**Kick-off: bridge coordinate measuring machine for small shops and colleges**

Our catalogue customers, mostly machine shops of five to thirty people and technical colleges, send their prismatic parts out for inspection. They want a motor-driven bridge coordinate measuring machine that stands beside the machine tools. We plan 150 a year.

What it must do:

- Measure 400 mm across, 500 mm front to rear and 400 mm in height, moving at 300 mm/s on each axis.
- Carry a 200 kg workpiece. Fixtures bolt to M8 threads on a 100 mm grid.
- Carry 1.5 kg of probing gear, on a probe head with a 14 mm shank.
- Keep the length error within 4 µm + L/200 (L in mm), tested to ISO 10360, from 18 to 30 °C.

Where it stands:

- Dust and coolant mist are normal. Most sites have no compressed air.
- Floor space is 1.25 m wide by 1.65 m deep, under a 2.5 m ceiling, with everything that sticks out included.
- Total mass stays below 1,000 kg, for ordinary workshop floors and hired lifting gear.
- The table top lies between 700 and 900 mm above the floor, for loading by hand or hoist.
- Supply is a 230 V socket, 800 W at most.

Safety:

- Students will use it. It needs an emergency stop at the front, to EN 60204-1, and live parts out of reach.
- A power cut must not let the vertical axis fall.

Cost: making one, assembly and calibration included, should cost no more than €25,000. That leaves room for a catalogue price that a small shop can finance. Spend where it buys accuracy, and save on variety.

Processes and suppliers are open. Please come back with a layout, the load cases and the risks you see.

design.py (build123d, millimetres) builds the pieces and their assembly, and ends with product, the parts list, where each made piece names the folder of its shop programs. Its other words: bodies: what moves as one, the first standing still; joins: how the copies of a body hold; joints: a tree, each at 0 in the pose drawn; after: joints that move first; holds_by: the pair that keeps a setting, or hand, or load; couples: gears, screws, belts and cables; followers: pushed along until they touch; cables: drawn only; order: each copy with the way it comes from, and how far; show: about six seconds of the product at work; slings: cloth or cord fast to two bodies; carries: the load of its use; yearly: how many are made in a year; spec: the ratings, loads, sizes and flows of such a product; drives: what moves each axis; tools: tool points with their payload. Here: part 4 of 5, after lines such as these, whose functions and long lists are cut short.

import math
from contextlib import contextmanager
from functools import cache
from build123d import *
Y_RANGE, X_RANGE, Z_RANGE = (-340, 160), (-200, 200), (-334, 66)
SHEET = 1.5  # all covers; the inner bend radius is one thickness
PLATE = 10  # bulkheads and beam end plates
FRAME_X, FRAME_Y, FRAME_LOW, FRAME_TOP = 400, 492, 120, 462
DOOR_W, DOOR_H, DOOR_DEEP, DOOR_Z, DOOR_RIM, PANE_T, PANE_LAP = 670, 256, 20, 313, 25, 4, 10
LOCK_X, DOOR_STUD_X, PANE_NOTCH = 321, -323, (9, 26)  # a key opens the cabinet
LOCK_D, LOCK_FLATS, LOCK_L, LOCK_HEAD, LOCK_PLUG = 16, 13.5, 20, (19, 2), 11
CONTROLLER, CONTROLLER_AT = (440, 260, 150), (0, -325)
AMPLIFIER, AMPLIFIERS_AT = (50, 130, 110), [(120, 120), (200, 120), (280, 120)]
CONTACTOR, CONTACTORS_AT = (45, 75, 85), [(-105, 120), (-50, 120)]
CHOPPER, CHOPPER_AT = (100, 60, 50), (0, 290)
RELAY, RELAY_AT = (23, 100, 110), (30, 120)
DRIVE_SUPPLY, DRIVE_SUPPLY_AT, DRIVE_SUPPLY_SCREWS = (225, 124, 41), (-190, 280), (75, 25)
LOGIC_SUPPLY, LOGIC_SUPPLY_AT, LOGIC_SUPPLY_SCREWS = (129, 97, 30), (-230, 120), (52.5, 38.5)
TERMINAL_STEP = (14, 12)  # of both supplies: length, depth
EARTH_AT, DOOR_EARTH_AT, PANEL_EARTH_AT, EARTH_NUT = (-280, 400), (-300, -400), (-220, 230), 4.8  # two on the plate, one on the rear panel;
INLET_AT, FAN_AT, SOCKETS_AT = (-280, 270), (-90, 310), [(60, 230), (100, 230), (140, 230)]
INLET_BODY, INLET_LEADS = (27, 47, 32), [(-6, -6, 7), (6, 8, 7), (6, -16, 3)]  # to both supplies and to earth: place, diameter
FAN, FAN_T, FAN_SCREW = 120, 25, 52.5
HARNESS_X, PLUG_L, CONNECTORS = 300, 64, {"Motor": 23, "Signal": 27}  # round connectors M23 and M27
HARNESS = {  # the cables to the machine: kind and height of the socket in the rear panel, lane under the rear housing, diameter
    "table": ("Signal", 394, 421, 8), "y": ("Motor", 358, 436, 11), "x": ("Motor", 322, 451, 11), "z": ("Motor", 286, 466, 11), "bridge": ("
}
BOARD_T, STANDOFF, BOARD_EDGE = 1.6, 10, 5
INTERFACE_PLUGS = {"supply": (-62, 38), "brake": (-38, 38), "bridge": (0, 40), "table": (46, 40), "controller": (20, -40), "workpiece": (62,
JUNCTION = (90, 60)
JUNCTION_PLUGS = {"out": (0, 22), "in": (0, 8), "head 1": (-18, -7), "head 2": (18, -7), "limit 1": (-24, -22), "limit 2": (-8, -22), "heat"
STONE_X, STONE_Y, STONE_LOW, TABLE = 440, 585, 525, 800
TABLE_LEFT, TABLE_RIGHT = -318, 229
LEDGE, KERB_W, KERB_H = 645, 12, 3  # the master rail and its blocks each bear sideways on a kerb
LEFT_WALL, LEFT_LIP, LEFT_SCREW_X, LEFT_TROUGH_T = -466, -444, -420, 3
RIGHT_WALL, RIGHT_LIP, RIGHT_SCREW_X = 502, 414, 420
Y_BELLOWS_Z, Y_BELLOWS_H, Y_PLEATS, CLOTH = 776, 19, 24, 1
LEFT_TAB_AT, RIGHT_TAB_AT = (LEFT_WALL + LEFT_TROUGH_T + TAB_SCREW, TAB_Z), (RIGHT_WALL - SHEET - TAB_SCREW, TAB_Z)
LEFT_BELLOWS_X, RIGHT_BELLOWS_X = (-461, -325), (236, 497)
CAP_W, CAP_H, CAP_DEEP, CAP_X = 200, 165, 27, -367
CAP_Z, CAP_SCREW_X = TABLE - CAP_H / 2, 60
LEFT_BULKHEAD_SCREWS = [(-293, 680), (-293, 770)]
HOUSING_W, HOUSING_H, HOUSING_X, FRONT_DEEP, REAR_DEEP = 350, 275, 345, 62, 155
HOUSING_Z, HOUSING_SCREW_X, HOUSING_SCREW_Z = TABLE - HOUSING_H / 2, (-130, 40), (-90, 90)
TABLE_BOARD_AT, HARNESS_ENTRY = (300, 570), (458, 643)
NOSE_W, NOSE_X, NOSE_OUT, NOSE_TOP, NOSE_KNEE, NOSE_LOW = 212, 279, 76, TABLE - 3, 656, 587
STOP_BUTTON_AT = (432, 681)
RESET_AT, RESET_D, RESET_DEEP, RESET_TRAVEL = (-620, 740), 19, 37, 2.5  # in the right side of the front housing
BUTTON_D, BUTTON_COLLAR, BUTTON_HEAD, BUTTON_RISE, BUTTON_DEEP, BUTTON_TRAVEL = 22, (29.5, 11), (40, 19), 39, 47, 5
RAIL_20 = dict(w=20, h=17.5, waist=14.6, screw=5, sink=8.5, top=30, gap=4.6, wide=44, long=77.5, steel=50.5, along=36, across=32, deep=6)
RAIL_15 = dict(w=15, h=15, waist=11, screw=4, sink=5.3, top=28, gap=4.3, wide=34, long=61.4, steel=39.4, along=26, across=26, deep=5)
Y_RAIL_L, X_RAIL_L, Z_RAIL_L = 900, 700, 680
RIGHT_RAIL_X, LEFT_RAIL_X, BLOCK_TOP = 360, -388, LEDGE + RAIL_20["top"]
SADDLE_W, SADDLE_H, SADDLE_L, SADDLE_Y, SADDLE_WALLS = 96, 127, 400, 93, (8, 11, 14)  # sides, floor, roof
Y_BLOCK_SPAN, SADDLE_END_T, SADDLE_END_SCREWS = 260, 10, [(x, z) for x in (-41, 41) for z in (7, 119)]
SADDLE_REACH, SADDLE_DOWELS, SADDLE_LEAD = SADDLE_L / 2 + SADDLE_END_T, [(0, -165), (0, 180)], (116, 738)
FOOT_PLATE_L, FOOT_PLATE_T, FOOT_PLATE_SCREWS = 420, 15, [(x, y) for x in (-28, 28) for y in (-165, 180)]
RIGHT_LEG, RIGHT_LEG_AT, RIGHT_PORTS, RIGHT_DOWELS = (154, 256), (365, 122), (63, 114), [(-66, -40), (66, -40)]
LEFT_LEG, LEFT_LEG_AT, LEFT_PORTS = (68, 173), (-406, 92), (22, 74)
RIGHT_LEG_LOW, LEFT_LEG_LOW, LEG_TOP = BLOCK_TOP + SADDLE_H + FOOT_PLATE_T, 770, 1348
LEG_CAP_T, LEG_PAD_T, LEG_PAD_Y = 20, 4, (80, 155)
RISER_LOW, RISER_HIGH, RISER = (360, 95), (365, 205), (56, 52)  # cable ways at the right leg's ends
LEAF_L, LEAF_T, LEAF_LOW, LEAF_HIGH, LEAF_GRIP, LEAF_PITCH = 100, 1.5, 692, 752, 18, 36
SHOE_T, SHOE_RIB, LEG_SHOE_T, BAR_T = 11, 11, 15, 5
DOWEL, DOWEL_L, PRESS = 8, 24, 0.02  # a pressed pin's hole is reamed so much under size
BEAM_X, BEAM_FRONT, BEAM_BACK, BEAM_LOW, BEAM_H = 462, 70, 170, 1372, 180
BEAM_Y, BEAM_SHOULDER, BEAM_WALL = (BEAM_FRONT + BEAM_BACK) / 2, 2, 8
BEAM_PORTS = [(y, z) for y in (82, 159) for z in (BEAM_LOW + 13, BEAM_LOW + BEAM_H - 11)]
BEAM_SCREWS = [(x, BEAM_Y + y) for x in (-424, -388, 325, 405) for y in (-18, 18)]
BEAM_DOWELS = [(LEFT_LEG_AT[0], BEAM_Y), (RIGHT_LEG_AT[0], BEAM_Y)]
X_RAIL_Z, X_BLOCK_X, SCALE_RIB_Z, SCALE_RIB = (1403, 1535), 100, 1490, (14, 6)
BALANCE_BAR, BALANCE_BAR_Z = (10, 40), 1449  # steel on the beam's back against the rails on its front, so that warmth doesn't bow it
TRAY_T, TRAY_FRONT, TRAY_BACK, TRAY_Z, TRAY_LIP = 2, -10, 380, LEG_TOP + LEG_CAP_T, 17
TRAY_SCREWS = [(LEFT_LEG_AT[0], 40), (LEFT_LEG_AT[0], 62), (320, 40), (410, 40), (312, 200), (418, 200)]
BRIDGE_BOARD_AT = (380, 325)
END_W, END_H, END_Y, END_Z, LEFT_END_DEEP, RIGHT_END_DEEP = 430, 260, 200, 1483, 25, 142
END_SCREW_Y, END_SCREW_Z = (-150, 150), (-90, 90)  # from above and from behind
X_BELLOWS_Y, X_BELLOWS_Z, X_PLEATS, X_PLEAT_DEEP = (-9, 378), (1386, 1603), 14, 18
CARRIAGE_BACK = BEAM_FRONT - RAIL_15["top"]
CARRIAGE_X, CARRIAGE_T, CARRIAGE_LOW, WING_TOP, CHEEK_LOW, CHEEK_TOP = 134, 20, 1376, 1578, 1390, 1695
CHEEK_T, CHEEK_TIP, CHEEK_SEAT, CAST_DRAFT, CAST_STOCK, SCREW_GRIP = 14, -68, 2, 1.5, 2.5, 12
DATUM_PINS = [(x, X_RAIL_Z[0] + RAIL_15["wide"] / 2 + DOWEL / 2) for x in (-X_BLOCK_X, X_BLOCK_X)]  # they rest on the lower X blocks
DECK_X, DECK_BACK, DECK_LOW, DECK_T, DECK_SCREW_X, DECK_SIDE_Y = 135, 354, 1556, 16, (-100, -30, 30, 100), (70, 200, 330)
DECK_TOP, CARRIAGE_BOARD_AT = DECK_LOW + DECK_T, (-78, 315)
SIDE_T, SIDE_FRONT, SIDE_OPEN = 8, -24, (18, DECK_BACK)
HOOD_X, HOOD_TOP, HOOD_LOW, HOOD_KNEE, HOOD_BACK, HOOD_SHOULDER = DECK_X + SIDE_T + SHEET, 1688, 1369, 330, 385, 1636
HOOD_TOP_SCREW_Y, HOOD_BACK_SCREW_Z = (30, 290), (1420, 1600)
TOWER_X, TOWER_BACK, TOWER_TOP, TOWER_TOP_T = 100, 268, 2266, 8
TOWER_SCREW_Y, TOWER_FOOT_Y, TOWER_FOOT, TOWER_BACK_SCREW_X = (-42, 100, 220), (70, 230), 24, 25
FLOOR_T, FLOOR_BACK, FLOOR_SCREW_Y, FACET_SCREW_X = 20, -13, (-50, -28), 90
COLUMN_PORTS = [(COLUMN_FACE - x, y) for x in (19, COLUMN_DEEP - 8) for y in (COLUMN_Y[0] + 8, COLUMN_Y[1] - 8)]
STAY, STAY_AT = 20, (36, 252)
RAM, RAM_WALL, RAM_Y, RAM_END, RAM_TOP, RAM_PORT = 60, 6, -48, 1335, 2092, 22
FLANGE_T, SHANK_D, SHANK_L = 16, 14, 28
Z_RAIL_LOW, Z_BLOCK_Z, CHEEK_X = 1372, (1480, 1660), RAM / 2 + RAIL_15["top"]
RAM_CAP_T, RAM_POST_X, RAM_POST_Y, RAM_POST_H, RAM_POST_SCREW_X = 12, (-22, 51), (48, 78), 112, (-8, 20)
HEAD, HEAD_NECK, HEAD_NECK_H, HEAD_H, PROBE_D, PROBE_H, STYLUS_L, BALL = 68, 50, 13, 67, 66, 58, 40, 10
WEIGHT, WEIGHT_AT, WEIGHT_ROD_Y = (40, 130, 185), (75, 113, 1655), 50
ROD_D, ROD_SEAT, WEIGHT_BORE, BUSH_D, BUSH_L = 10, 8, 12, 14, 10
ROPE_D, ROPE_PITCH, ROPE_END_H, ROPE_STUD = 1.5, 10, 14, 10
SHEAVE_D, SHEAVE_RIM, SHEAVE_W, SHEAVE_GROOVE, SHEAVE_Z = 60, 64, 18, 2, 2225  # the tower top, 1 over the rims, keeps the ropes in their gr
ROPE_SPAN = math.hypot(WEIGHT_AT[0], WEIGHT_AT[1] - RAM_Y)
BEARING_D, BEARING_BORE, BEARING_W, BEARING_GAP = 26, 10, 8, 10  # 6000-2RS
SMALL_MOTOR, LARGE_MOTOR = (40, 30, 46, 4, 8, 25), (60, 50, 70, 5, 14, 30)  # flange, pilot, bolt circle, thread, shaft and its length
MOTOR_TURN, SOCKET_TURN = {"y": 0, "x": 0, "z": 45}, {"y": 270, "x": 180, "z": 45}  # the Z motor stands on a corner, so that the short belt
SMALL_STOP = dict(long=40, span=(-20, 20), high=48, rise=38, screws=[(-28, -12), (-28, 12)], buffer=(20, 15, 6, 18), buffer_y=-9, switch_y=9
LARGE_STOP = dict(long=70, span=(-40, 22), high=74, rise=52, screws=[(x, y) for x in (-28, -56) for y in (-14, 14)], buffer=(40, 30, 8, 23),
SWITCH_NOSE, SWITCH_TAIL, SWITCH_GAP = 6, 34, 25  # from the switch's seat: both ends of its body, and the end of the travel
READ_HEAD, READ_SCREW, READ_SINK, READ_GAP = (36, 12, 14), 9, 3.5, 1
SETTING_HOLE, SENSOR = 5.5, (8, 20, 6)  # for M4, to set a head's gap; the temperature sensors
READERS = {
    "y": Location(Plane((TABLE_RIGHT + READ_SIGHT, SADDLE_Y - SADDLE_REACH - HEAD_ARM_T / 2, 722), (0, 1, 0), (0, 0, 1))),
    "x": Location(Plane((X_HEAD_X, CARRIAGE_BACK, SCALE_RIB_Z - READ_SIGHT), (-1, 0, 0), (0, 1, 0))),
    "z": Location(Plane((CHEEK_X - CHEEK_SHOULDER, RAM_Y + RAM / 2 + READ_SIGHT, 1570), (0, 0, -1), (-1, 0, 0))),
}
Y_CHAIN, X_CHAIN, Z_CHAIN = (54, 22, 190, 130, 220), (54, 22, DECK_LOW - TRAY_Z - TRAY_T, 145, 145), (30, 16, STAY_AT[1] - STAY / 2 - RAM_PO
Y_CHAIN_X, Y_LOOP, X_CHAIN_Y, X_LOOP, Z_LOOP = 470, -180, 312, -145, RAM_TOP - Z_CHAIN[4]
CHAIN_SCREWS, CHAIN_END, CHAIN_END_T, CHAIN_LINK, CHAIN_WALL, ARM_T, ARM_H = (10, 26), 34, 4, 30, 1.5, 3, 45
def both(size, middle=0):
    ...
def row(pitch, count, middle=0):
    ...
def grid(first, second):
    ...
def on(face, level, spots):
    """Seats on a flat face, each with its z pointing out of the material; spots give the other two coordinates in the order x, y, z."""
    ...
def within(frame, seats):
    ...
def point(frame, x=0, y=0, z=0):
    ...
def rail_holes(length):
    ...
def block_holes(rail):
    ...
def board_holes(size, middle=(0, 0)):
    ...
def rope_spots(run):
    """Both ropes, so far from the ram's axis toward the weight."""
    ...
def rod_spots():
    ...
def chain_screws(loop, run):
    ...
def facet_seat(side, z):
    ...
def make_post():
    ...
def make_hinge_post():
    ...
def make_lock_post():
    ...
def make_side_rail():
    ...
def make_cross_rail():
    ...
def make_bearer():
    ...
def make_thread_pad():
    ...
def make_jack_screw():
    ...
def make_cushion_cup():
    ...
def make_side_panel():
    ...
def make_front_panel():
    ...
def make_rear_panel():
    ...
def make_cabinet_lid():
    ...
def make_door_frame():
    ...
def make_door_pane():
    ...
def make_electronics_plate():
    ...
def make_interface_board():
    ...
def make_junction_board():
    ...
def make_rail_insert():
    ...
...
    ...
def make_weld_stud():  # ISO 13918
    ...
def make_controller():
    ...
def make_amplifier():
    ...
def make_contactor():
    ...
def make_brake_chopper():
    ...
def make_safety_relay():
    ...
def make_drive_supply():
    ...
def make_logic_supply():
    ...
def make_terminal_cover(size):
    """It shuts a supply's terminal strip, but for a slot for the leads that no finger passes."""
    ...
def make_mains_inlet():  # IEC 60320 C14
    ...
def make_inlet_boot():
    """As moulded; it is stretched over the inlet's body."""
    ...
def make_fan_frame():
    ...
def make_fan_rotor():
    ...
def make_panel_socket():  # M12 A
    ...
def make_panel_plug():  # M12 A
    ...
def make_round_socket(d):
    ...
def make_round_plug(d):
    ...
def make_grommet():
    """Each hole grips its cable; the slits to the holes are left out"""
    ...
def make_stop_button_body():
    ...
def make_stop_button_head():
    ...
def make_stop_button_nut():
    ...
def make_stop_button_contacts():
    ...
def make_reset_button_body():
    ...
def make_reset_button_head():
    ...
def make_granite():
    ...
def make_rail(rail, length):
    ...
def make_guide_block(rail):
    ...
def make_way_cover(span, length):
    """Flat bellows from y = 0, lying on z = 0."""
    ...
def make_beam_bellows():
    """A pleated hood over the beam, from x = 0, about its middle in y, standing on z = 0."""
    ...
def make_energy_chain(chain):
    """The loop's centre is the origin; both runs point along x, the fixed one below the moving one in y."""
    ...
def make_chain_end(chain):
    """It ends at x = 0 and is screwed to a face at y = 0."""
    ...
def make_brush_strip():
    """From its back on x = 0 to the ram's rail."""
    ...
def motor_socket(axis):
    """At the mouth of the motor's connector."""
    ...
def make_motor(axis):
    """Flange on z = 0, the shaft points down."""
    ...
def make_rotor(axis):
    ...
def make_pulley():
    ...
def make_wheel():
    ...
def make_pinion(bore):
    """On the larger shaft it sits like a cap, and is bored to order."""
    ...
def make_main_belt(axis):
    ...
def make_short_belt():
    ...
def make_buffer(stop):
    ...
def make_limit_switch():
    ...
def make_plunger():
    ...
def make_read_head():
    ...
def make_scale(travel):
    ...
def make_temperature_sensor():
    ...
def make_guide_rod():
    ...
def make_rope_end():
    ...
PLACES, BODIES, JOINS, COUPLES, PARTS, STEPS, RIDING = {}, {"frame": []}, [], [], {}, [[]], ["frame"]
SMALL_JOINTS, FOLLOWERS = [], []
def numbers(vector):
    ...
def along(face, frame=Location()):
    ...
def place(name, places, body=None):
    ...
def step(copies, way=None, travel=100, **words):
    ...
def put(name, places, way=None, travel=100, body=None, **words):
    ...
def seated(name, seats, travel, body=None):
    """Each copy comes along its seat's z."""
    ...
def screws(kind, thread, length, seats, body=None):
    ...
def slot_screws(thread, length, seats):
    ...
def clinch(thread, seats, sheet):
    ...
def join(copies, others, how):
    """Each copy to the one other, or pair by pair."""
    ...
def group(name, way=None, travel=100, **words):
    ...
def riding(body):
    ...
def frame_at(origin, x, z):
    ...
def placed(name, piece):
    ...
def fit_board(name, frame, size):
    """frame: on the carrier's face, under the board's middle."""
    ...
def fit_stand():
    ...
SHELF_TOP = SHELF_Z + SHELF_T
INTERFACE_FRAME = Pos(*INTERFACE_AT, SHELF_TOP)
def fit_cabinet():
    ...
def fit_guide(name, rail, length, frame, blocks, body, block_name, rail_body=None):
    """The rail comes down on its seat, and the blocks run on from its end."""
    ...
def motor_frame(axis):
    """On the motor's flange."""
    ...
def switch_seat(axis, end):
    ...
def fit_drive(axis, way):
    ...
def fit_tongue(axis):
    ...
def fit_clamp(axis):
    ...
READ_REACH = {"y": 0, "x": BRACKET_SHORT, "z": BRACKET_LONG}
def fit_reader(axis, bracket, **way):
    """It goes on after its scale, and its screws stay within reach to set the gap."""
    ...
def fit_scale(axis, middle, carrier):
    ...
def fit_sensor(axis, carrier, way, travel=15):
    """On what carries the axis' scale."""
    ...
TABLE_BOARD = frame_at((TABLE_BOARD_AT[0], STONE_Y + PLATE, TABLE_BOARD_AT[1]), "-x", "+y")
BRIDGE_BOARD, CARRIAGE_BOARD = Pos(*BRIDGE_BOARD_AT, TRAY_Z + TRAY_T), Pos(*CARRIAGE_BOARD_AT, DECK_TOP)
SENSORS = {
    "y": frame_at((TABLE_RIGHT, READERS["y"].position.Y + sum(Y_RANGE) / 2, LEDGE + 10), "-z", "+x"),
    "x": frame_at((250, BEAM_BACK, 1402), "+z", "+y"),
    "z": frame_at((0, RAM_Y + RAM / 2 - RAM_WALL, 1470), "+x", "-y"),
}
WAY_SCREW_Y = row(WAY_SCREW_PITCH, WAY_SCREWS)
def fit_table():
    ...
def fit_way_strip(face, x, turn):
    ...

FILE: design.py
def fit_legs():
    with group("saddle", "+x", 250):
        saddle = put("Saddle", SADDLE_AT)
        join(seated("Dowel", within(SADDLE_AT, on("+z", SADDLE_H - SADDLE_WALLS[2], SADDLE_DOWELS)), DOWEL_L), saddle, "press")
        for end in SADDLE_ENDS:
            put("Saddle end", end, along("-y", end), 20)
            screws("Cap", 5, 16, within(end, on("-y", 5.5 - SADDLE_END_T, SADDLE_END_SCREWS)))
        fit_tongue("y")
    screws("Cap", 5, 16, within(SADDLE_AT, on("+z", SADDLE_WALLS[1], SADDLE_SCREWS)))
    fit_clamp("y")
    fit_reader("y", "Y head arm", way="+z")
    fit_way_strip("+x", TABLE_RIGHT, 0)
    put("Chain arm", ARM_AT, "+x", 20)
    screws("Cap", 5, 10, within(ARM_AT, on("+x", ARM_T, ARM_SCREWS)))
    low, top = Pos(*RIGHT_LEG_AT, RIGHT_LEG_LOW), Pos(*RIGHT_LEG_AT, LEG_TOP)
    with group("right leg", "+z", 50):
        leg = put("Right leg", low)
        join(seated("Dowel", within(low, on("-z", DOWEL_L / 2, RIGHT_DOWELS)) + within(top, on("+z", -DOWEL_L / 2, RIGHT_DOWELS)), DOWEL_L), leg, "press")
        put("Foot plate", low * Pos(0, 0, -FOOT_PLATE_T), "-z", 30)
        screws("Cap", 10, 25, within(low, on("-z", 10.2 - FOOT_PLATE_T, RIGHT_PORT_SPOTS)))
        PARTS["caps"] = put("Right leg cap", top, "+z", 30)
        screws("Cap", 10, 30, within(top, on("+z", LEG_CAP_T - 10.5, RIGHT_PORT_SPOTS)))
    screws("Cap", 8, 20, within(SADDLE_AT, on("+z", SADDLE_H + FOOT_PLATE_T - 8.2, FOOT_PLATE_SCREWS)))
    shoe, low, top = Pos(LEFT_RAIL_X, LEFT_LEG_AT[1], BLOCK_TOP), Pos(*LEFT_LEG_AT, LEFT_LEG_LOW), Pos(*LEFT_LEG_AT, LEG_TOP)
    put("Rail shoe", shoe, "-x", 60)
    screws("Cap", 5, 16, within(shoe, on("+z", SHOE_T, [(b, a) for a, b in block_holes(RAIL_20)])))

    def clamp(z):
        put("Clamp bar", frame_at((LEFT_RAIL_X - LEAF_T, LEFT_LEG_AT[1], z), "+y", "-x"), "-x", 20)
        screws("Cap", 5, 16, on("-x", LEFT_RAIL_X - LEAF_T - BAR_T, grid(row(LEAF_PITCH, 3, LEFT_LEG_AT[1]), [z])))

    with group("left leg", "+z", 130):
        put("Left leg", low)
        put("Leg shoe", low, "-z", 30)
        screws("Cap", 8, 30, within(low, on("-z", -LEG_SHOE_T, LEFT_PORT_SPOTS)))
        put("Flexure", frame_at((LEFT_RAIL_X, LEFT_LEG_AT[1], (LEAF_LOW + LEAF_HIGH) / 2), "+y", "-x"), "-x", 60)
        clamp(LEAF_ROWS[1])
        PARTS["caps"] = put("Left leg cap", top, "+z", 30) + PARTS["caps"]
        screws("Cap", 8, 30, within(top, on("+z", LEG_CAP_T - 9, LEFT_PORT_SPOTS)))
    clamp(LEAF_ROWS[0])

def end_frame(side, out=0):
    """In the middle of a beam end plate, or so far outside the beam's end."""
    return Pos(side * (BEAM_X + out), END_Y, END_Z)


def fit_beam():
    with group("tray", "+z", 30):
        clinch(3, on("-z", TRAY_Z, board_holes(JUNCTION, BRIDGE_BOARD_AT)), put("Beam tray", Pos(0, 0, TRAY_Z)))
    screws("Button", 4, 8, on("+z", TRAY_Z + TRAY_T, TRAY_SCREWS))
    fit_board("Junction board", BRIDGE_BOARD, JUNCTION)
    join(seated("Dowel", on("+z", BEAM_LOW + BEAM_WALL + 2 - DOWEL_L, BEAM_DOWELS), DOWEL_L), PARTS["caps"], "press")
    beam = put("Beam", BEAM_AT, "+z", 40)
    seated("Cap screw M10x30", on("+z", BEAM_LOW + BEAM_WALL + 2, BEAM_SCREWS), BEAM_H + 30)
    for z in X_RAIL_Z:
        fit_guide("X rail", RAIL_15, X_RAIL_L, frame_at((0, BEAM_FRONT, z), "+x", "-y"), both(X_BLOCK_X), "carriage", "X block")
    fit_scale("x", 0, beam)
    put("Balance bar", Pos(0, BEAM_BACK, BALANCE_BAR_Z), "+y", 20)
    screws("Cap", 5, 16, on("+y", BEAM_BACK + BALANCE_BAR[0], grid(rail_holes(X_RAIL_L), [BALANCE_BAR_Z])))
    fit_sensor("x", beam, "+y")
    for face, side in (("-x", -1), ("+x", 1)):
        PARTS["end", side] = put("Beam end plate", end_frame(side, PLATE / 2) * Rot(0, 0, 90), face, 30)
        screws("Cap", 6, 25, on(face, side * (BEAM_X + PLATE), BEAM_PORTS))
    fit_drive("x", "+x")


def fit_carriage():
    front = CARRIAGE_BACK - CARRIAGE_T
    with group("carriage", path=[[0, -27, 0], [0, 0, 400]]):
        casting = put("Carriage", CARRIAGE_AT)
        join(put("Dowel", on("+y", front, DATUM_PINS), "+y", DOWEL_L), casting, "press")
    screws("Cap", 4, 16, on("-y", CARRIAGE_BACK - SCREW_GRIP, X_BLOCK_SCREWS))
    fit_reader("x", "Short head bracket", path=[[100, 0, 0], [0, -150, 0]])
    with group("deck", "+z", 200):
        put("Deck", DECK_AT)
        put("Column", COLUMN_AT, "+z", 20)
        put("Tower stay", Pos(*STAY_AT, DECK_TOP), "+z", 20)
        screws("Cap", 6, 25, on("-z", DECK_LOW + 7, COLUMN_PORTS + [STAY_AT]))
        fit_tongue("x")
        fit_board("Junction board", CARRIAGE_BOARD, JUNCTION)
    screws("Cap", 6, 25, on("-y", front + 6, grid(DECK_SCREW_X, [DECK_LOW + DECK_T / 2])))
    fit_clamp("x")
    fit_drive("z", "+z")
    fit_reader("z", "Long head bracket", way=along("+y", READERS["z"]), travel=80)


RAM_AT = Pos(0, RAM_Y, RAM_END)


def fit_ram():
    with group("ram", "-y", 150):
        ram = put("Ram", RAM_AT * Pos(0, 0, FLANGE_T))
        fit_sensor("z", ram, "-z", 140)
        put("Probe flange", RAM_AT, "-z", 20)
        screws("Cap", 5, 25, within(RAM_AT, on("-z", 6, RAM_PORTS)))
        for face, side in (("-x", -1), ("+x", 1)):
            fit_guide("Z rail", RAIL_15, Z_RAIL_L, frame_at((side * RAM / 2, RAM_Y, Z_RAIL_MIDDLE), "+z", face), [z - Z_RAIL_MIDDLE for z in Z_BLOCK_Z], "carriage", "Z block")
        fit_scale("z", sum(Z_RANGE) / 2, ram)
    put("Guide shim", [frame_at((-CHEEK_X, RAM_Y, z), "+z", "-x") for z in Z_BLOCK_Z], "-y", 50, "carriage")
    for face, side in (("-x", -1), ("+x", 1)):
        screws("Cap", 4, 16, on(face, side * (CHEEK_X + SCREW_GRIP), Z_BLOCK_SCREWS), "carriage")
    cap = Pos(0, RAM_Y, RAM_TOP)
    with group("ram head", path=[[0, -16, 0], [200, 0, 0]]):
        put("Ram post", RAM_POST_AT)
        put("Ram cap", cap, "+z", 20)
        screws("Cap", 5, 16, on("+z", RAM_TOP + RAM_CAP_T - 5.5, RAM_POST_SCREWS))
        fit_tongue("z")
    screws("Cap", 5, 20, within(cap, on("+z", RAM_CAP_T - 5.5, RAM_PORTS)))
    fit_clamp("z")
    seated("Rope end", on("+z", RAM_TOP + RAM_CAP_T, rope_spots(0)), ROPE_STUD + 2)


WEIGHT_TOP = WEIGHT_AT[2] + WEIGHT[2]


def fit_counterweight():
    put("Guide rod", on("+z", DECK_TOP - ROD_SEAT, rod_spots()), "+z", ROD_SEAT + 2)
    with group("counterweight", "+z", TOWER_TOP - WEIGHT_AT[2]), riding("weight"):
        weight = put("Counterweight", Pos(*WEIGHT_AT))
        join(seated("Guide bush", on("-z", WEIGHT_AT[2] + BUSH_L, rod_spots()) + on("+z", WEIGHT_TOP - BUSH_L, rod_spots()), BUSH_L + 2), weight, "press")
        seated("Rope end", on("+z", WEIGHT_TOP, rope_spots(ROPE_SPAN)), ROPE_STUD + 2)
    with group("tower top", "+z", 100):
        put("Sheave bar", SHEAVE_BAR_AT)
        for k, frame in enumerate(SHEAVES):
            body, seat, out = f"sheave {k + 1}", frame * Pos(0, 0, -BEARING_W / 2), along("-z", frame)
            with group(body, out, 30):
                sheave = put("Sheave", frame, body=body)
                join(step(place("Bearing inner ring", seat) + place("Bearing outer ring", seat, body), along("+z", frame), 20)[1:], sheave, "press")
                put("Sheave axle", frame, along("+z", frame), 20)
            slot_screws(6, 30, [seat * Rot(180, 0, 0)])
            SMALL_JOINTS.append({"name": body, "type": "hinge", "on": "carriage", "moves": body, "at": numbers(frame.position), "axis": out})
        put("Tower top", Pos(0, 0, TOWER_TOP - TOWER_TOP_T), "+z", 20)
        screws("Cap", 5, 16, on("+z", TOWER_TOP, SHEAVE_BAR_SCREWS))
    screws("Cap", 6, 25, on("+z", TOWER_TOP, COLUMN_PORTS + [STAY_AT] + rod_spots()))
    COUPLES.append({"follows": "weight", "drive": "z", "ratio": -1, "cable": True})


def fit_chains():
    def hang(axis, chain, frame, fixed, moving, size, **way):
        ends = [frame * Rot(turn, 0, 0) * Pos(run, -chain[2] / 2, 0) for turn, run in ((0, chain[3]), (180, chain[4]))]
        with group(f"{axis} chain", **way):
            links = put(f"{axis} chain", frame, body=fixed)
            for end, body in zip(ends, (fixed, moving)):
                join(put(f"{size} chain end", end, along("+x", frame), 20, body), links, "snap")

    hang("Y", Y_CHAIN, frame_at((Y_CHAIN_X, Y_LOOP, STONE_LOW + Y_CHAIN[2] / 2), "+y", "+x"), "frame", "bridge", "Wide", way="+x")
    screws("Button", 4, 8, on("+z", STONE_LOW + Y_CHAIN[2] + ARM_T, grid([Y_CHAIN_X], chain_screws(Y_LOOP, Y_CHAIN[4]))), "bridge")
    hang("X", X_CHAIN, frame_at((X_LOOP, X_CHAIN_Y, DECK_LOW - X_CHAIN[2] / 2), "+x", "-y"), "bridge", "carriage", "Wide", path=[[-160, 0, 0], [0, 0, 300]])
    screws("Button", 4, 6, on("-z", TRAY_Z, grid(chain_screws(X_LOOP, X_CHAIN[3]), [X_CHAIN_Y])), "bridge")
    screws("Button", 4, 20, on("+z", DECK_TOP, grid(chain_screws(X_LOOP, X_CHAIN[4]), [X_CHAIN_Y])), "carriage")
    hang("Z", Z_CHAIN, frame_at((STAY_AT[0], RAM_POST_Y[1] + Z_CHAIN[2] / 2, Z_LOOP), "+z", "+x"), "carriage", "ram", "Narrow", way="+x")
    screws("Button", 4, 25, on("+y", STAY_AT[1] + STAY / 2, grid([STAY_AT[0]], chain_screws(Z_LOOP, Z_CHAIN[3]))), "carriage")
    screws("Button", 4, 35, on("-y", RAM_POST_Y[0], grid([STAY_AT[0]], chain_screws(Z_LOOP, Z_CHAIN[4]))), "ram")


# From each end of the table to the leg or saddle
WAY_COVERS = {
    "Left front way cover": (LEFT_BELLOWS_X, -STONE_Y, LEFT_LEG_AT[1] - LEFT_LEG[1] / 2), "Left rear way cover": (LEFT_BELLOWS_X, LEFT_LEG_AT[1] + LEFT_LEG[1] / 2, STONE_Y),
    "Right front way cover": (RIGHT_BELLOWS_X, -STONE_Y, SADDLE_Y - SADDLE_REACH), "Right rear way cover": (RIGHT_BELLOWS_X, SADDLE_Y + SADDLE_REACH, STONE_Y),
}
BUTTON_AT = on("-y", -STONE_Y - FRONT_DEEP, [STOP_BUTTON_AT])[0]
RESET_SEAT = on("+x", HOUSING_X + HOUSING_W / 2, [RESET_AT])[0]


def way_cover(name):
    span, start, end = WAY_COVERS[name]
    return make_way_cover(span, end - start)


def fit_trough(name, face, x, z, turn, wall):
    with group(name.lower(), face, 120):
        frame = Pos(x, 0, Y_BELLOWS_Z) * Rot(0, 0, turn) * Pos(wall, 0, 0)
        trough, shelf = put(name, Pos(x, 0, z)), put("Bellows shelf", frame, along("+x", frame), 30)
        join(trough, shelf, "weld")  # spot welds
        clinch(4, within(frame, tab_seats()), shelf)


def fit_way_covers():
    fit_trough("Left trough", "-x", LEFT_WALL, LEDGE, 0, LEFT_TROUGH_T)
    screws("Button", 5, 12, on("+z", LEDGE + LEFT_TROUGH_T, grid([LEFT_SCREW_X], WAY_SCREW_Y)))
    for name, (_, start, end) in WAY_COVERS.items():
        hand, rear = name.split()[0], start > 0
        way, carrier = (("+y" if rear else "-y"), "Left leg-1") if hand == "Left" else ("+x", f"Saddle end-{1 + rear}")
        join([carrier, f"{hand} bulkhead-{1 + rear}"], put(name, Pos(0, start, Y_BELLOWS_Z), way, end - start + 10), "glue")  # hook-and-loop tape, which comes off for service
    fit_trough("Right trough", "+x", RIGHT_WALL, STONE_LOW, 180, SHEET)
    screws("Button", 5, 12, on("-z", STONE_LOW - SHEET, grid([RIGHT_SCREW_X], WAY_SCREW_Y)))
    screws("Button", 4, 6, on("-z", STONE_LOW - SHEET, grid([Y_CHAIN_X], chain_screws(Y_LOOP, Y_CHAIN[3]))))


def fit_housings():
    for face, back, side in (("-y", "+y", -1), ("+y", "-y", 1)):
        y = side * (STONE_Y + PLATE / 2)
        put("Left bulkhead", Pos(CAP_X, y, CAP_Z), face, 30)
        screws("Cap", 5, 20, on(face, side * (STONE_Y + PLATE), LEFT_BULKHEAD_SCREWS))
        screws("Cap", 4, 16, on(face, side * (STONE_Y + PLATE), [LEFT_TAB_AT, RIGHT_TAB_AT]))
        put("End cap", frame_at((CAP_X, side * (STONE_Y + CAP_DEEP), CAP_Z), "+x" if side < 0 else "-x", back), face, 40)
        screws("Button", 4, 8, on("-z", TABLE - CAP_H, grid(both(CAP_SCREW_X, CAP_X), [y])))
        with group(f"housing {face}", face, 200):
            if side < 0:
                cover = put("Front housing", frame_at((HOUSING_X, -STONE_Y - FRONT_DEEP, HOUSING_Z), "+x", back))
                join(put("Nose", Pos(NOSE_X, -STONE_Y - FRONT_DEEP, NOSE_TOP), face, 30), cover, "weld")  # TIG, dressed
                step(place("Stop button body", BUTTON_AT) + place("Stop button head", BUTTON_AT, "button"), face, 30)
                put("Stop button nut", BUTTON_AT, back, 30)
                put("Stop button contacts", BUTTON_AT, back, 30)
                step(place("Reset button body", RESET_SEAT) + place("Reset button head", RESET_SEAT, "reset"), "+x", 40)
                put("Reset button nut", RESET_SEAT * Pos(0, 0, -SHEET) * Rot(180, 0, 0), "-x", 40)
            else:
                put("Rear housing", frame_at((HOUSING_X, STONE_Y + REAR_DEEP, HOUSING_Z), "+x", back))
        screws("Cover", 4, 8, on("-z", STONE_LOW, grid([HOUSING_X + x for x in HOUSING_SCREW_X], [y])) + on("+x", HOUSING_X + HOUSING_W / 2, [(y, HOUSING_Z + HOUSING_SCREW_Z[1])]))


def fit_tower_covers():
    top, screw_x, middle = TOWER_TOP - TOWER_TOP_T / 2, DECK_X + SIDE_T / 2, sum(X_BELLOWS_Y) / 2
    for face, side, name in (("-x", -1, "Left"), ("+x", 1, "Right")):
        floor = Pos(0, 0, CHEEK_LOW - FLOOR_T / 2) * Rot(0, 90 - 90 * side, 0)
        with group(f"floor {face}", "-z", 30):
            join(put("Floor block", floor), put("Brush strip", floor * Pos(CHEEK_X - 2, RAM_Y, 0), "-z", 20), "glue")
        screws("Cap", 5, 30, on("-z", CHEEK_LOW - FLOOR_T, grid([side * FLOOR_SCREW_X], FLOOR_SCREW_Y)))
        put(f"{name} tower side", Pos(0, 0, DECK_TOP), face, 120)
        screws("Cover", 4, 8, on("+z", DECK_TOP + SHEET, [s for s in TOWER_FOOT_SCREWS if s[0] * side > 0]) + on(face, side * TOWER_X, grid(TOWER_SCREW_Y[1:], [top])))
        screws("Cover", 4, 8, on("+y", TOWER_BACK, [(side * TOWER_BACK_SCREW_X, top)]))
        plate = put("Carriage side", Pos(side * screw_x, 0, DECK_LOW), face, 30)
        screws("Button", 5, 16, on(face, side * (DECK_X + SIDE_T), grid(DECK_SIDE_Y, [DECK_LOW + DECK_T / 2])))
        bellows = put("Beam bellows", Pos(side * (DECK_X + SIDE_T), middle, X_BELLOWS_Z[0]) * Rot(0, 0, 90 - 90 * side), "+z", 260)
        join(plate + PARTS["end", side], bellows, "glue")  # hook-and-loop tape, which comes off for service
        deep = RIGHT_END_DEEP if side > 0 else LEFT_END_DEEP
        put(f"{name} beam cover", frame_at(end_frame(side, deep).position, "+y", "-x" if side > 0 else "+x"), face, deep + 10, "bridge")
        rim = [side * (BEAM_X + PLATE / 2)]
        screws("Button", 4, 8, on("+z", END_Z + END_H / 2, grid(rim, [END_Y + y for y in END_SCREW_Y])) + on("+y", END_Y + END_W / 2, grid(rim, [END_Z + z for z in END_SCREW_Z])), "bridge")
    put("Hood", Pos(0, 0, HOOD_TOP), "+y", 480)
    screws("Cover", 4, 8, on("+z", HOOD_TOP, grid(both(screw_x), HOOD_TOP_SCREW_Y)) + on("+y", HOOD_BACK, grid(both(screw_x), HOOD_BACK_SCREW_Z)))
    put("Front cover", Pos(0, 0, HOOD_LOW), "-y", 100)
    for face, side in (("-x", -1), ("+x", 1)):
        screws("Cover", 4, 10, on(face, side * TOWER_X, [(TOWER_SCREW_Y[0], top)]) + [facet_seat(side, CHEEK_LOW - FLOOR_T / 2)])


PROBE_AT = RAM_AT * Pos(0, 0, -HEAD_NECK_H - HEAD_H)
STYLUS_AT = PROBE_AT * Pos(0, 0, -PROBE_H)
TIP = STYLUS_AT * Pos(0, 0, BALL / 2 - STYLUS_L)


def fit_probe():
    put("Probe head", RAM_AT, "-z", 40)
    screws("Set", 5, 20, within(RAM_AT, on("+y", SHANK_D / 2 - 1 + 20, [(0, FLANGE_T / 2)])))
    put("Probe", PROBE_AT, "-z", 20)
    stem, ball = place("Stylus", STYLUS_AT), place("Ruby ball", TIP)
    step(stem + ball, "-z", 20)
    join(ball, stem, "glue")


fit_stand()
fit_cabinet()
fit_table()
with riding("bridge"):
    fit_legs()
    fit_beam()
with riding("carriage"):
    fit_carriage()
with riding("ram"):
    fit_ram()
fit_chains()
with riding("carriage"):
    fit_counterweight()
fit_way_covers()
fit_housings()
with riding("carriage"):
    fit_tower_covers()
with riding("ram"):
    fit_probe()

# Cable ways


def cable(d, *way, finish="black rubber"):
    """A body's name, then the corners of the way on that body; a fourth number is a corner's radius."""
    corners, body = [], None
    for item in way:
        if isinstance(item, str):
            body = item
        else:
            corners.append((body, Vector(*item[:3]), item[3] if len(item) > 3 else 3 * d + 0.5))
    heads = [(b[1] - a[1]).normalized() for a, b in zip(corners, corners[1:])]
    marks = [(*corners[0][:2], heads[0])]
    for (body, corner, radius), a, b in zip(corners[1:], heads, heads[1:]):
        reach = radius * math.tan(math.radians(a.get_angle(b)) / 2)
        marks += [(body, corner - a * reach, a), (body, corner + b * reach, b)]
    marks.append((*corners[-1][:2], heads[-1]))
    marks = [m for m, before in zip(marks, [None, *marks]) if not before or (m[1] - before[1]).length > 0.5]
    return {"d": d, "finish": finish, "through": [[body, numbers(at), numbers(head)] for body, at, head in marks]}


def plug(board_frame, name, lead):
    """A plug's place on its board, and the corner of its cable so far above the board."""
    x, y = (INTERFACE_PLUGS if board_frame is INTERFACE_FRAME else JUNCTION_PLUGS)[name]
    return [point(board_frame, x, y, STANDOFF + BOARD_T + rise) for rise in (0, lead)]


def terminal(size, at, x=0, y=0):
    return (at[0] + x, at[1] + y, SHELF_TOP + size[2])


def supply_terminal(size, at, y):
    return (at[0] + (TERMINAL_STEP[0] - size[0]) / 2, at[1] + y, SHELF_TOP + size[2] - TERMINAL_STEP[1])


def jumper(d, a, b, level):
    return cable(d, "frame", a, (*a[:2], level), (*b[:2], level), b)


def loop(body, chain, frame, across):
    """Round the bend of an energy chain, from its fixed run into its moving run on this body."""
    r = (chain[2] - chain[1]) / 2
    return [(*point(frame, -r, -r, across), r), body, (*point(frame, -r, r, across), r)]


def cabinet_cables():
    drive, logic = lambda y: supply_terminal(DRIVE_SUPPLY, DRIVE_SUPPLY_AT, y), lambda y: supply_terminal(LOGIC_SUPPLY, LOGIC_SUPPLY_AT, y)
    port = lambda x, z=0: terminal(CONTROLLER, CONTROLLER_AT, x, CONTROLLER[1] / 2 - 20 - z)
    contactor, amplifier = lambda k, x, y: terminal(CONTACTOR, CONTACTORS_AT[k], x, y), lambda k, x, y: terminal(AMPLIFIER, AMPLIFIERS_AT[k], x, y)
    relay, board_plug = lambda x, y: terminal(RELAY, RELAY_AT, x, y), lambda name, x=0: point(Pos(x, 0, 0), *plug(INTERFACE_FRAME, name, 0)[0])
    socket_y = FRAME_Y + SHEET - 15
    socket = lambda k: [(SOCKETS_AT[k][0], socket_y, SOCKETS_AT[k][1]), (SOCKETS_AT[k][0], 380, SOCKETS_AT[k][1])]
    ways = []
    for (x, z, d), end in zip(INLET_LEADS, (drive(45), logic(35), (EARTH_AT[0] + 6, EARTH_AT[1], SHELF_TOP + 4))):
        ways.append(cable(d, "frame", (INLET_AT[0] + x, FRAME_Y + SHEET - INLET_BODY[2], INLET_AT[1] + z), (*end[:2], INLET_AT[1] + z), end))
    # Earth leads end on ring lugs between the nuts of their studs; the lugs are left out
    lug, stud = (PANEL_EARTH_AT[0], FRAME_Y - 4, PANEL_EARTH_AT[1] - 6), (EARTH_AT[0], EARTH_AT[1] + 6, SHELF_TOP + 4)
    ways.append(cable(3, "frame", lug, (*lug[:2], 205), (lug[0], 425, 205), (stud[0], 425, 205), stud))
    lug, stud = (DOOR_STUD_X, 6 - FRAME_Y, DOOR_Z - 6), (DOOR_EARTH_AT[0], DOOR_EARTH_AT[1] - 6, SHELF_TOP + 4)
    ways.append(cable(3, "door", lug, (*lug[:2], 280), (lug[0], 30 - FRAME_Y, 280), "frame", (lug[0], -380, 260), (lug[0], -425, 205), (stud[0], -425, 205), stud))
    ways += [jumper(6, drive(-40), contactor(0, 0, 28), 300), jumper(6, contactor(0, 0, -28), contactor(1, -14, 28), 290), jumper(5, contactor(1, 12, 28), terminal(CHOPPER, CHOPPER_AT), 290)]
    for k in range(len(AMPLIFIERS_AT)):
        ways += [jumper(5, contactor(1, 12 - 12 * k, -28), amplifier(k, 0, -30), 312 + 6 * k), jumper(5, port(60 + 40 * k), amplifier(k, 0, -55), 355)]
        ways.append(jumper(3, amplifier(k - 1, 14, 20) if k else relay(6, 26), amplifier(k, -14, 20), 304))  # quick stop
    ways += [jumper(4, logic(-35), board_plug("supply"), 235), jumper(4, logic(-20), port(-200), 350), jumper(4, logic(-5), relay(-6, -10), 336)]
    ways += [jumper(4, relay(-6, 12 - 10 * k), contactor(k, 12, 10 - 10 * k), 312 - 6 * k) for k in range(len(CONTACTORS_AT))]  # coil and feedback contact
    ways += [jumper(3, relay(6, -42), port(20), 345), jumper(7, board_plug("controller"), port(-150), 360)]
    ways += [jumper(3, board_plug("brake"), relay(-6, -42), 384), jumper(3, relay(6, 0), amplifier(2, 14, 0), 332)]
    for x, y in ((-3, 20), (3, 10)):
        fan = (FAN_AT[0] + x, FRAME_Y - FAN_T, FAN_AT[1] - FAN / 2 + 1)
        ways.append(cable(1.6, "frame", fan, (*logic(y)[:2], fan[2]), logic(y)))
    for k, end in enumerate((port(-20), port(-60), board_plug("workpiece"))):
        level = 366 + 6 * k
        ways.append(cable(4, "frame", *socket(k), (SOCKETS_AT[k][0], 380, level), (*end[:2], level), end))
    inside = {"table": (board_plug("table"), 8, 394, []), "y": (amplifier(0, 0, 45), 8, 354, []), "x": (amplifier(1, 0, 45), 8, 340, []), "z": (amplifier(2, 0, 45), 8, 324, []),
              "bridge": (board_plug("bridge"), 8, 250, [(-140, 0, 250), (-140, 205, 250), (250, 215, 250)]), "stop": (relay(0, 42), 6, 314, [(30, 232, 314), (30, 232, 218), (260, 232, 218)])}
    for name, (start, d, level, corners) in inside.items():
        z = HARNESS[name][1]
        behind = [(HARNESS_X, 330, level), (HARNESS_X, 420, z)] if level != z and not corners else [(HARNESS_X, 330, z)]
        ways.append(cable(d, "frame", start, (*start[:2], level), *corners, *behind, (HARNESS_X, socket_y, z)))
    return ways


def machine_cables():
    y_chain, x_chain, z_chain = (PLACES[f"{axis} chain"][0] for axis in "YXZ")
    floor, top, under = STONE_LOW + Y_CHAIN[1] / 2, STONE_LOW + Y_CHAIN[2] - Y_CHAIN[1] / 2, 600
    low, high, entry = TRAY_Z + TRAY_T + X_CHAIN[1] / 2, DECK_LOW - X_CHAIN[1] / 2, HARNESS_ENTRY[1]
    motor = lambda axis: point(motor_frame(axis) * Rot(0, 0, MOTOR_TURN[axis]) * motor_socket(axis))
    switch = lambda axis, k, back=0: point(switch_seat(axis, k), z=-SWITCH_TAIL - back)
    head = lambda axis, x: point(READERS[axis], x, 0, READ_REACH[axis] + READ_HEAD[2] / 2)
    sensor = lambda axis, out=0: point(SENSORS[axis], 0, SENSOR[1] / 2 + out, SENSOR[2] / 2)

    def harness(name, level, *way):
        """From its plug on the cabinet's rear, and up through the entry in the rear housing to this level."""
        kind, z, lane, d = HARNESS[name]
        start = FRAME_Y + SHEET + PLUG_L - 16 * (kind == "Panel")
        return cable(d, "frame", (HARNESS_X, start, z), (HARNESS_X, entry, z), (lane, entry, z), (lane, entry, level), *way)

    def to_beam(name, k, x, y):
        """Along the trough, through the Y chain and up the right leg."""
        lane, turn = Y_CHAIN_X - 16 + 12 * k, RISER_LOW[1] - 12 + 12 * k
        return [(HARNESS[name][2], 500, under), (lane, 300, floor), *loop("bridge", Y_CHAIN, y_chain, lane - Y_CHAIN_X), (lane, turn, top), (RISER_LOW[0], turn, top), (RISER_LOW[0], turn, 880), (x, y, 1300)]

    def to_deck(y, x):
        return [(60, y, low), *loop("carriage", X_CHAIN, x_chain, X_CHAIN_Y - y), (x, y, high)]

    def to_table_board(name, lead, lane, z):
        corners = plug(TABLE_BOARD, name, lead)
        return [(lane, corners[1][1], z), (lane, *corners[1][1:]), *corners[::-1]]

    def to_deck_board(name, lead, lane):
        corners = plug(CARRIAGE_BOARD, name, lead)
        return [(lane, 245, DECK_TOP + 4), (lane, 272, corners[1][2]), *[(lane, *corners[1][1:])] * name.startswith("head"), *corners[::-1]]

    def over_beam(k, x):
        return ["bridge", switch("x", k), (x, *switch("x", k)[1:]), (x, switch("x", k)[1], DECK_LOW + 2), (x, 250, DECK_LOW + 2)]

    def into_ram(name, lead, riser, level, across):
        """From the deck's board up the tower, through the Z chain and the cap, and in at the ram's back."""
        corners, x, rise = plug(CARRIAGE_BOARD, name, lead), PROBE_LEAD_AT[0] + across, RAM_TOP + 28
        return ["carriage", *corners, (riser, *corners[1][1:]), (riser, 240, corners[1][2]), (riser, 240, level), (x, z_run, level), *loop("ram", Z_CHAIN, z_chain, across),
                (x, RAM_POST_Y[1] + Z_CHAIN[1] / 2, rise), (x, PROBE_LEAD_AT[1], rise), (x, PROBE_LEAD_AT[1], lead_z), (across, 0, lead_z)]

    button, reset = point(BUTTON_AT, 0, 0, -BUTTON_DEEP), point(RESET_SEAT, z=-RESET_DEEP)
    trunk, up, deck = plug(BRIDGE_BOARD, "out", 70), plug(BRIDGE_BOARD, "in", 40), plug(CARRIAGE_BOARD, "out", 55)
    table, y_head, left, right = plug(TABLE_BOARD, "out", entry - STONE_Y - PLATE - STANDOFF - BOARD_T), plug(TABLE_BOARD, "head 1", 26), plug(BRIDGE_BOARD, "limit 1", 16), plug(BRIDGE_BOARD, "limit 2", 24)
    heat, lead_z, z_run, head_lane = plug(BRIDGE_BOARD, "heat", 20), RAM_TOP - 22, STAY_AT[1] - STAY / 2 - Z_CHAIN[1] / 2, Y_CHAIN_X + 18
    (riser_x, riser_y), x_motor, z_motor, y_eye = RISER_HIGH, motor("x"), motor("z"), head("y", READ_HEAD[0] / 2)
    return [
        harness("y", motor("y")[2], motor("y")),
        harness("x", under, *to_beam("x", 0, riser_x + 15, riser_y - 14), (riser_x + 15, riser_y - 14, x_motor[2]), (riser_x + 15, *x_motor[1:]), x_motor),
        harness("z", under, *to_beam("z", 1, riser_x - 15, riser_y), (riser_x - 15, riser_y, 1432), (riser_x - 15, 285, 1432), (250, 299, 1432), *to_deck(299, z_motor[0]), (z_motor[0], 299, z_motor[2]), z_motor),
        harness("bridge", under, *to_beam("bridge", 2, riser_x, riser_y + 14), (riser_x, riser_y + 14, trunk[1][2]), *trunk[::-1]),
        cable(11, "bridge", *up, (250, 321, up[1][2]), *to_deck(321, 74), (74, 321, deck[1][2]), *deck[::-1]),
        harness("table", table[1][2], *table[::-1]),
        harness("stop", button[2], (HARNESS["stop"][2], 560, button[2]), (436, 500, LEDGE + 3), (436, -450, LEDGE + 3), (button[0], -520, button[2]), button),
        cable(3, "frame", reset, (button[0], *reset[1:]), (button[0], reset[1], button[2] + 19)),
        cable(4, "frame", *y_head, (head_lane, *y_head[1][1:]), (head_lane, 500, y_head[1][2]), (head_lane, 300, floor), *loop("bridge", Y_CHAIN, y_chain, head_lane - Y_CHAIN_X), (head_lane, 60, top),
              (head_lane, *SADDLE_LEAD), (296, *SADDLE_LEAD), (296, y_eye[1] + 30, SADDLE_LEAD[1]), (y_eye[0], y_eye[1] + 30, y_eye[2]), y_eye),
        cable(3, "frame", switch("y", 0), switch("y", 0, 20), (420, *switch("y", 0, 20)[1:]), (420, switch("y", 0, 20)[1], LEDGE + 2), *to_table_board("limit 1", 12, 420, LEDGE + 2)),
        cable(3, "frame", switch("y", 1), switch("y", 1, 20), (425, *switch("y", 1, 20)[1:]), *to_table_board("limit 2", 16, 425, switch("y", 1)[2])),
        cable(3, "frame", sensor("y"), (sensor("y")[0], 485, sensor("y")[2]), (429, 485, sensor("y")[2]), *to_table_board("heat", 20, 429, sensor("y")[2])),
        cable(3, *over_beam(0, -445), (-445, 250, low - 9), (280, 250, low - 9), (310, 270, left[1][2]), *left[::-1]),
        cable(3, *over_beam(1, 440), (440, 305, DECK_LOW + 2), (440, 305, right[1][2]), *right[::-1]),
        cable(3, "bridge", sensor("x"), sensor("x", 15), (sensor("x", 15)[0], 240, heat[1][2]), (heat[1][0], 275, heat[1][2]), *heat[::-1]),
        cable(4, "carriage", head("x", READ_HEAD[0] / 2), (50, CARRIAGE_BACK + 8, head("x", 0)[2]), (50, CARRIAGE_BACK + 8, DECK_TOP + 16), (14, 110, DECK_TOP + 4), *to_deck_board("head 1", 44, 14)),
        cable(4, "carriage", head("z", -READ_HEAD[0] / 2), (0, head("z", 0)[1], 1625), (0, 50, 1625), (8, 90, 1625), (8, 110, DECK_TOP + 4), *to_deck_board("head 2", 36, 8)),
        cable(3, "carriage", switch("z", 0), switch("z", 0, 11), (-11, 110, DECK_TOP + 4), *to_deck_board("limit 1", 30, -11)),
        cable(3, "carriage", switch("z", 1), switch("z", 1, 14), (-25, 175, switch("z", 1, 14)[2]), (-25, 175, DECK_TOP + 4), *to_deck_board("limit 2", 24, -25)),
        cable(3, *into_ram("heat", 72, 76, 1998, -3), (-3, sensor("z")[1], lead_z), sensor("z")),
        cable(4, *into_ram("probe", 66, 66, 1990, 3), (3, RAM_Y, lead_z), point(RAM_AT, z=SHANK_L)),
    ]


def ropes():
    """From the ram's cap over both sheaves to the counterweight."""
    r = SHEAVE_D / 2
    return [cable(ROPE_D, "ram", (*near, RAM_TOP + RAM_CAP_T + ROPE_END_H), "carriage", (*near, SHEAVE_Z + r, r), (*far, SHEAVE_Z + r, r), "weight", (*far, WEIGHT_TOP + ROPE_END_H), finish="stainless steel")
            for near, far in zip(rope_spots(0), rope_spots(ROPE_SPAN))]


if __name__ == "__main__":
    assembly = Compound(children=[
        *placed("Post", make_post()),  # Post
        *placed("Hinge post", make_hinge_post()),  # Hinge post
        *placed("Lock post", make_lock_post()),  # Lock post
        *placed("Side rail", make_side_rail()),  # Side rail
        *placed("Cross rail", make_cross_rail()),  # Cross rail
        *placed("Bearer", make_bearer()),  # Bearer
        *placed("Thread pad", make_thread_pad()),  # Thread pad
        *placed("Levelling foot", make_levelling_foot()),  # Levelling foot
        *placed("Lock nut", make_nut(20, 30, 10)),  # Lock nut
        *placed("Jack screw", make_jack_screw()),  # Jack screw
        *placed("Anti-tilt bolt", make_anti_tilt_bolt()),  # Anti-tilt bolt
        *placed("Cushion cup", make_cushion_cup()),  # Cushion cup
        *placed("Cushion", make_cushion()),  # Cushion
        *placed("Electronics plate", make_electronics_plate()),  # Electronics plate
        *placed("Clinch nut M4", make_clinch_nut(4)),  # Clinch nut M4
        *placed("Clinch nut M3", make_clinch_nut(3)),  # Clinch nut M3
        *placed("Controller", make_controller()),  # Controller
        *placed("Amplifier", make_amplifier()),  # Amplifier
        *placed("Contactor", make_contactor()),  # Contactor

        *placed("Safety relay", make_safety_relay()),  # Safety relay
        *placed("Brake chopper", make_brake_chopper()),  # Brake chopper
        *placed("Drive supply", make_drive_supply()),  # Drive supply
        *placed("Logic supply", make_logic_supply()),  # Logic supply
        *placed("Drive terminal cover", make_terminal_cover(DRIVE_SUPPLY)),  # Drive terminal cover
        *placed("Logic terminal cover", make_terminal_cover(LOGIC_SUPPLY)),  # Logic terminal cover
        *placed("Earth stud", make_cap_screw(4, 16)),  # Earth stud
        *placed("Nut M4", make_nut(4, 7, 3.2)),  # Nut M4
        *placed("Standoff", make_standoff()),  # Standoff
        *placed("Interface board", make_interface_board()),  # Interface board
        *placed("Door catch", make_door_catch()),  # Door catch
        *placed("Door frame", make_door_frame()),  # Door frame
        *placed("Door pane", make_door_pane()),  # Door pane
        *placed("Weld stud", make_weld_stud()),  # Weld stud
        *placed("Lock barrel", make_lock_barrel()),  # Lock barrel
        *placed("Lock plug", make_lock_plug()),  # Lock plug
        *placed("Cam lock nut", make_nut(LOCK_D, 19, 2.5)),  # Cam lock nut
        *placed("Hinge moving leaf", make_hinge_moving_leaf()),  # Hinge moving leaf
        *placed("Hinge fixed leaf", make_hinge_fixed_leaf()),  # Hinge fixed leaf
        *placed("Cabinet lid", make_cabinet_lid()),  # Cabinet lid
        *placed("Side panel", make_side_panel()),  # Side panel
        *placed("Front panel", make_front_panel()),  # Front panel
        *placed("Rear panel", make_rear_panel()),  # Rear panel
        *placed("Mains inlet", make_mains_inlet()),  # Mains inlet
        *placed("Inlet boot", make_inlet_boot()),  # Inlet boot
        *placed("Fan frame", make_fan_frame()),  # Fan frame
        *placed("Fan rotor", make_fan_rotor()),  # Fan rotor
        *placed("Panel socket", make_panel_socket()),  # Panel socket
        *placed("Socket nut", make_nut(16, 19, 3)),  # Socket nut
        *placed("Panel plug", make_panel_plug()),  # Panel plug
        *placed("Motor socket", make_round_socket(CONNECTORS["Motor"])),  # Motor socket
        *placed("Motor plug", make_round_plug(CONNECTORS["Motor"])),  # Motor plug
        *placed("Signal socket", make_round_socket(CONNECTORS["Signal"])),  # Signal socket
        *placed("Signal plug", make_round_plug(CONNECTORS["Signal"])),  # Signal plug
        *placed("Connector nut", make_nut(20, 24, 3)),  # Connector nut
        *placed("Entry plate", make_entry_plate()),  # Entry plate
        *placed("Grommet", make_grommet()),  # Grommet
        *placed("Granite", make_granite()),  # Granite
        *placed("Rail insert", make_rail_insert()),  # Rail insert
        *placed("Table insert", make_table_insert()),  # Table insert
        *placed("Lifting insert", make_lifting_insert()),  # Lifting insert
        *placed("Y rail", make_rail(RAIL_20, Y_RAIL_L)),  # Y rail
        *placed("Y block", make_guide_block(RAIL_20)),  # Y block
        *placed("Right bulkhead", make_right_bulkhead()),  # Right bulkhead
        *placed("Junction board", make_junction_board()),  # Junction board
        *placed("Drive shaft", make_drive_shaft()),  # Drive shaft
        *placed("Bearing inner ring", make_inner_ring()),  # Bearing inner ring
        *placed("Bearing outer ring", make_outer_ring()),  # Bearing outer ring
        *placed("Bearing housing", make_bearing_housing()),  # Bearing housing
        *placed("Y drive plate", make_y_drive_plate()),  # Y drive plate
        *placed("Pulley", make_pulley()),  # Pulley
        *placed("Wheel", make_wheel()),  # Wheel
        *placed("Motor spacer", make_motor_spacer()),  # Motor spacer
        *placed("Y motor", make_motor("y")),  # Y motor
        *placed("Y motor rotor", make_rotor("y")),  # Y motor rotor
        *placed("Large pinion", make_pinion(LARGE_MOTOR[4])),  # Large pinion
        *placed("Washer M5", make_washer(5)),  # Washer M5
        *placed("Short belt", make_short_belt()),  # Short belt
        *placed("Return shaft", make_return_shaft()),  # Return shaft
        *placed("Tension plate", make_tension_plate()),  # Tension plate
        *placed("Jack block", make_jack_block()),  # Jack block
        *placed("Stop block", make_stop_block()),  # Stop block
        *placed("Buffer", make_buffer(SMALL_STOP)),  # Buffer
        *placed("Y stop block", make_y_stop_block()),  # Y stop block
        *placed("Y buffer", make_buffer(LARGE_STOP)),  # Y buffer
        *placed("Limit switch", make_limit_switch()),  # Limit switch
        *placed("Plunger", make_plunger()),  # Plunger
        *placed("Switch nut", make_nut(8, 13, 4)),  # Switch nut
        *placed("Temperature sensor", make_temperature_sensor()),  # Temperature sensor
        *placed("Way strip", make_way_strip()),  # Way strip
        *placed("Y scale", make_scale(Y_RANGE)),  # Y scale
        *placed("Saddle", make_saddle()),  # Saddle
        *placed("Saddle end", make_saddle_end()),  # Saddle end
        *placed("Y head arm", make_y_head_arm()),  # Y head arm
        *placed("Tongue", make_tongue()),  # Tongue
        *placed("Long head bracket", make_long_head_bracket()),  # Long head bracket
        *placed("Read head", make_read_head()),  # Read head
        *placed("Chain arm", make_chain_arm()),  # Chain arm
        *placed("Y belt", make_main_belt("y")),  # Y belt
        *placed("Belt clamp", make_belt_clamp()),  # Belt clamp
        *placed("Right leg", make_right_leg()),  # Right leg
        *placed("Dowel", make_pin(DOWEL, DOWEL_L)),  # Dowel
        *placed("Foot plate", make_foot_plate()),  # Foot plate
        *placed("Right leg cap", make_right_leg_cap()),  # Right leg cap
        *placed("Rail shoe", make_rail_shoe()),  # Rail shoe
        *placed("Left leg", make_left_leg()),  # Left leg
        *placed("Leg shoe", make_leg_shoe()),  # Leg shoe
        *placed("Flexure", make_flexure()),  # Flexure
        *placed("Clamp bar", make_clamp_bar()),  # Clamp bar
        *placed("Left leg cap", make_left_leg_cap()),  # Left leg cap
        *placed("Beam tray", make_beam_tray()),  # Beam tray
        *placed("Beam", make_beam()),  # Beam
        *placed("X rail", make_rail(RAIL_15, X_RAIL_L)),  # X rail
        *placed("X block", make_guide_block(RAIL_15)),  # X block
        *placed("X scale", make_scale(X_RANGE)),  # X scale
        *placed("Balance bar", make_balance_bar()),  # Balance bar
        *placed("X drive plate", make_x_drive_plate()),  # X drive plate
        *placed("Beam end plate", make_beam_end_plate()),  # Beam end plate
        *placed("Drive plate", make_drive_plate()),  # Drive plate
        *placed("X motor", make_motor("x")),  # X motor
        *placed("X motor rotor", make_rotor("x")),  # X motor rotor
        *placed("Small pinion", make_pinion(SMALL_MOTOR[4])),  # Small pinion
        *placed("Washer M4", make_washer(4)),  # Washer M4
        *placed("Carriage", make_carriage()),  # Carriage
        *placed("Short head bracket", make_short_head_bracket()),  # Short head bracket
        *placed("Deck", make_deck()),  # Deck
        *placed("Column", make_column()),  # Column
        *placed("Tower stay", make_tower_stay()),  # Tower stay
        *placed("X belt", make_main_belt("x")),  # X belt
        *placed("Z motor", make_motor("z")),  # Z motor
        *placed("Z motor rotor", make_rotor("z")),  # Z motor rotor
        *placed("Ram", make_ram()),  # Ram
        *placed("Probe flange", make_probe_flange()),  # Probe flange
        *placed("Z rail", make_rail(RAIL_15, Z_RAIL_L)),  # Z rail
        *placed("Z block", make_guide_block(RAIL_15)),  # Z block
        *placed("Z scale", make_scale(Z_RANGE)),  # Z scale
        *placed("Guide shim", make_guide_shim()),  # Guide shim
        *placed("Ram post", make_ram_post()),  # Ram post
        *placed("Ram cap", make_ram_cap()),  # Ram cap
        *placed("Z belt", make_main_belt("z")),  # Z belt
        *placed("Rope end", make_rope_end()),  # Rope end
        *placed("Guide rod", make_guide_rod()),  # Guide rod
        *placed("Counterweight", make_counterweight()),  # Counterweight
        *placed("Guide bush", ring(ROD_D, BUSH_D, (0, BUSH_L))),  # Guide bush
        *placed("Sheave bar", make_sheave_bar()),  # Sheave bar
        *placed("Sheave", make_sheave()),  # Sheave
        *placed("Sheave axle", make_sheave_axle()),  # Sheave axle
        *placed("Washer M6", make_washer(6)),  # Washer M6
        *placed("Tower top", make_tower_top()),  # Tower top
        *placed("Y chain", make_energy_chain(Y_CHAIN)),  # Y chain
        *placed("Wide chain end", make_chain_end(Y_CHAIN)),  # Wide chain end
        *placed("X chain", make_energy_chain(X_CHAIN)),  # X chain
        *placed("Z chain", make_energy_chain(Z_CHAIN)),  # Z chain
        *placed("Narrow chain end", make_chain_end(Z_CHAIN)),  # Narrow chain end
        *placed("Left trough", make_left_trough()),  # Left trough
        *placed("Bellows shelf", make_bellows_shelf()),  # Bellows shelf
        *placed("Left front way cover", way_cover("Left front way cover")),  # Left front way cover
        *placed("Left rear way cover", way_cover("Left rear way cover")),  # Left rear way cover
        *placed("Right front way cover", way_cover("Right front way cover")),  # Right front way cover
        *placed("Right rear way cover", way_cover("Right rear way cover")),  # Right rear way cover
        *placed("Right trough", make_right_trough()),  # Right trough
        *placed("Left bulkhead", make_left_bulkhead()),  # Left bulkhead
        *placed("End cap", make_end_cap()),  # End cap
        *placed("Front housing", make_front_housing()),  # Front housing
        *placed("Nose", make_nose()),  # Nose
        *placed("Stop button body", make_stop_button_body()),  # Stop button body
        *placed("Stop button head", make_stop_button_head()),  # Stop button head
        *placed("Stop button nut", make_stop_button_nut()),  # Stop button nut
        *placed("Stop button contacts", make_stop_button_contacts()),  # Stop button contacts
        *placed("Reset button body", make_reset_button_body()),  # Reset button body
        *placed("Reset button head", make_reset_button_head()),  # Reset button head
        *placed("Reset button nut", make_nut(RESET_D, 22, 3)),  # Reset button nut
        *placed("Rear housing", make_rear_housing()),  # Rear housing
        *placed("Floor block", make_floor_block()),  # Floor block
        *placed("Brush strip", make_brush_strip()),  # Brush strip
        *placed("Left tower side", make_left_tower_side()),  # Left tower side
        *placed("Carriage side", make_carriage_side()),  # Carriage side
        *placed("Beam bellows", make_beam_bellows()),  # Beam bellows
        *placed("Left beam cover", make_left_beam_cover()),  # Left beam cover
        *placed("Right tower side", make_right_tower_side()),  # Right tower side
        *placed("Right beam cover", make_right_beam_cover()),  # Right beam cover
        *placed("Hood", make_hood()),  # Hood
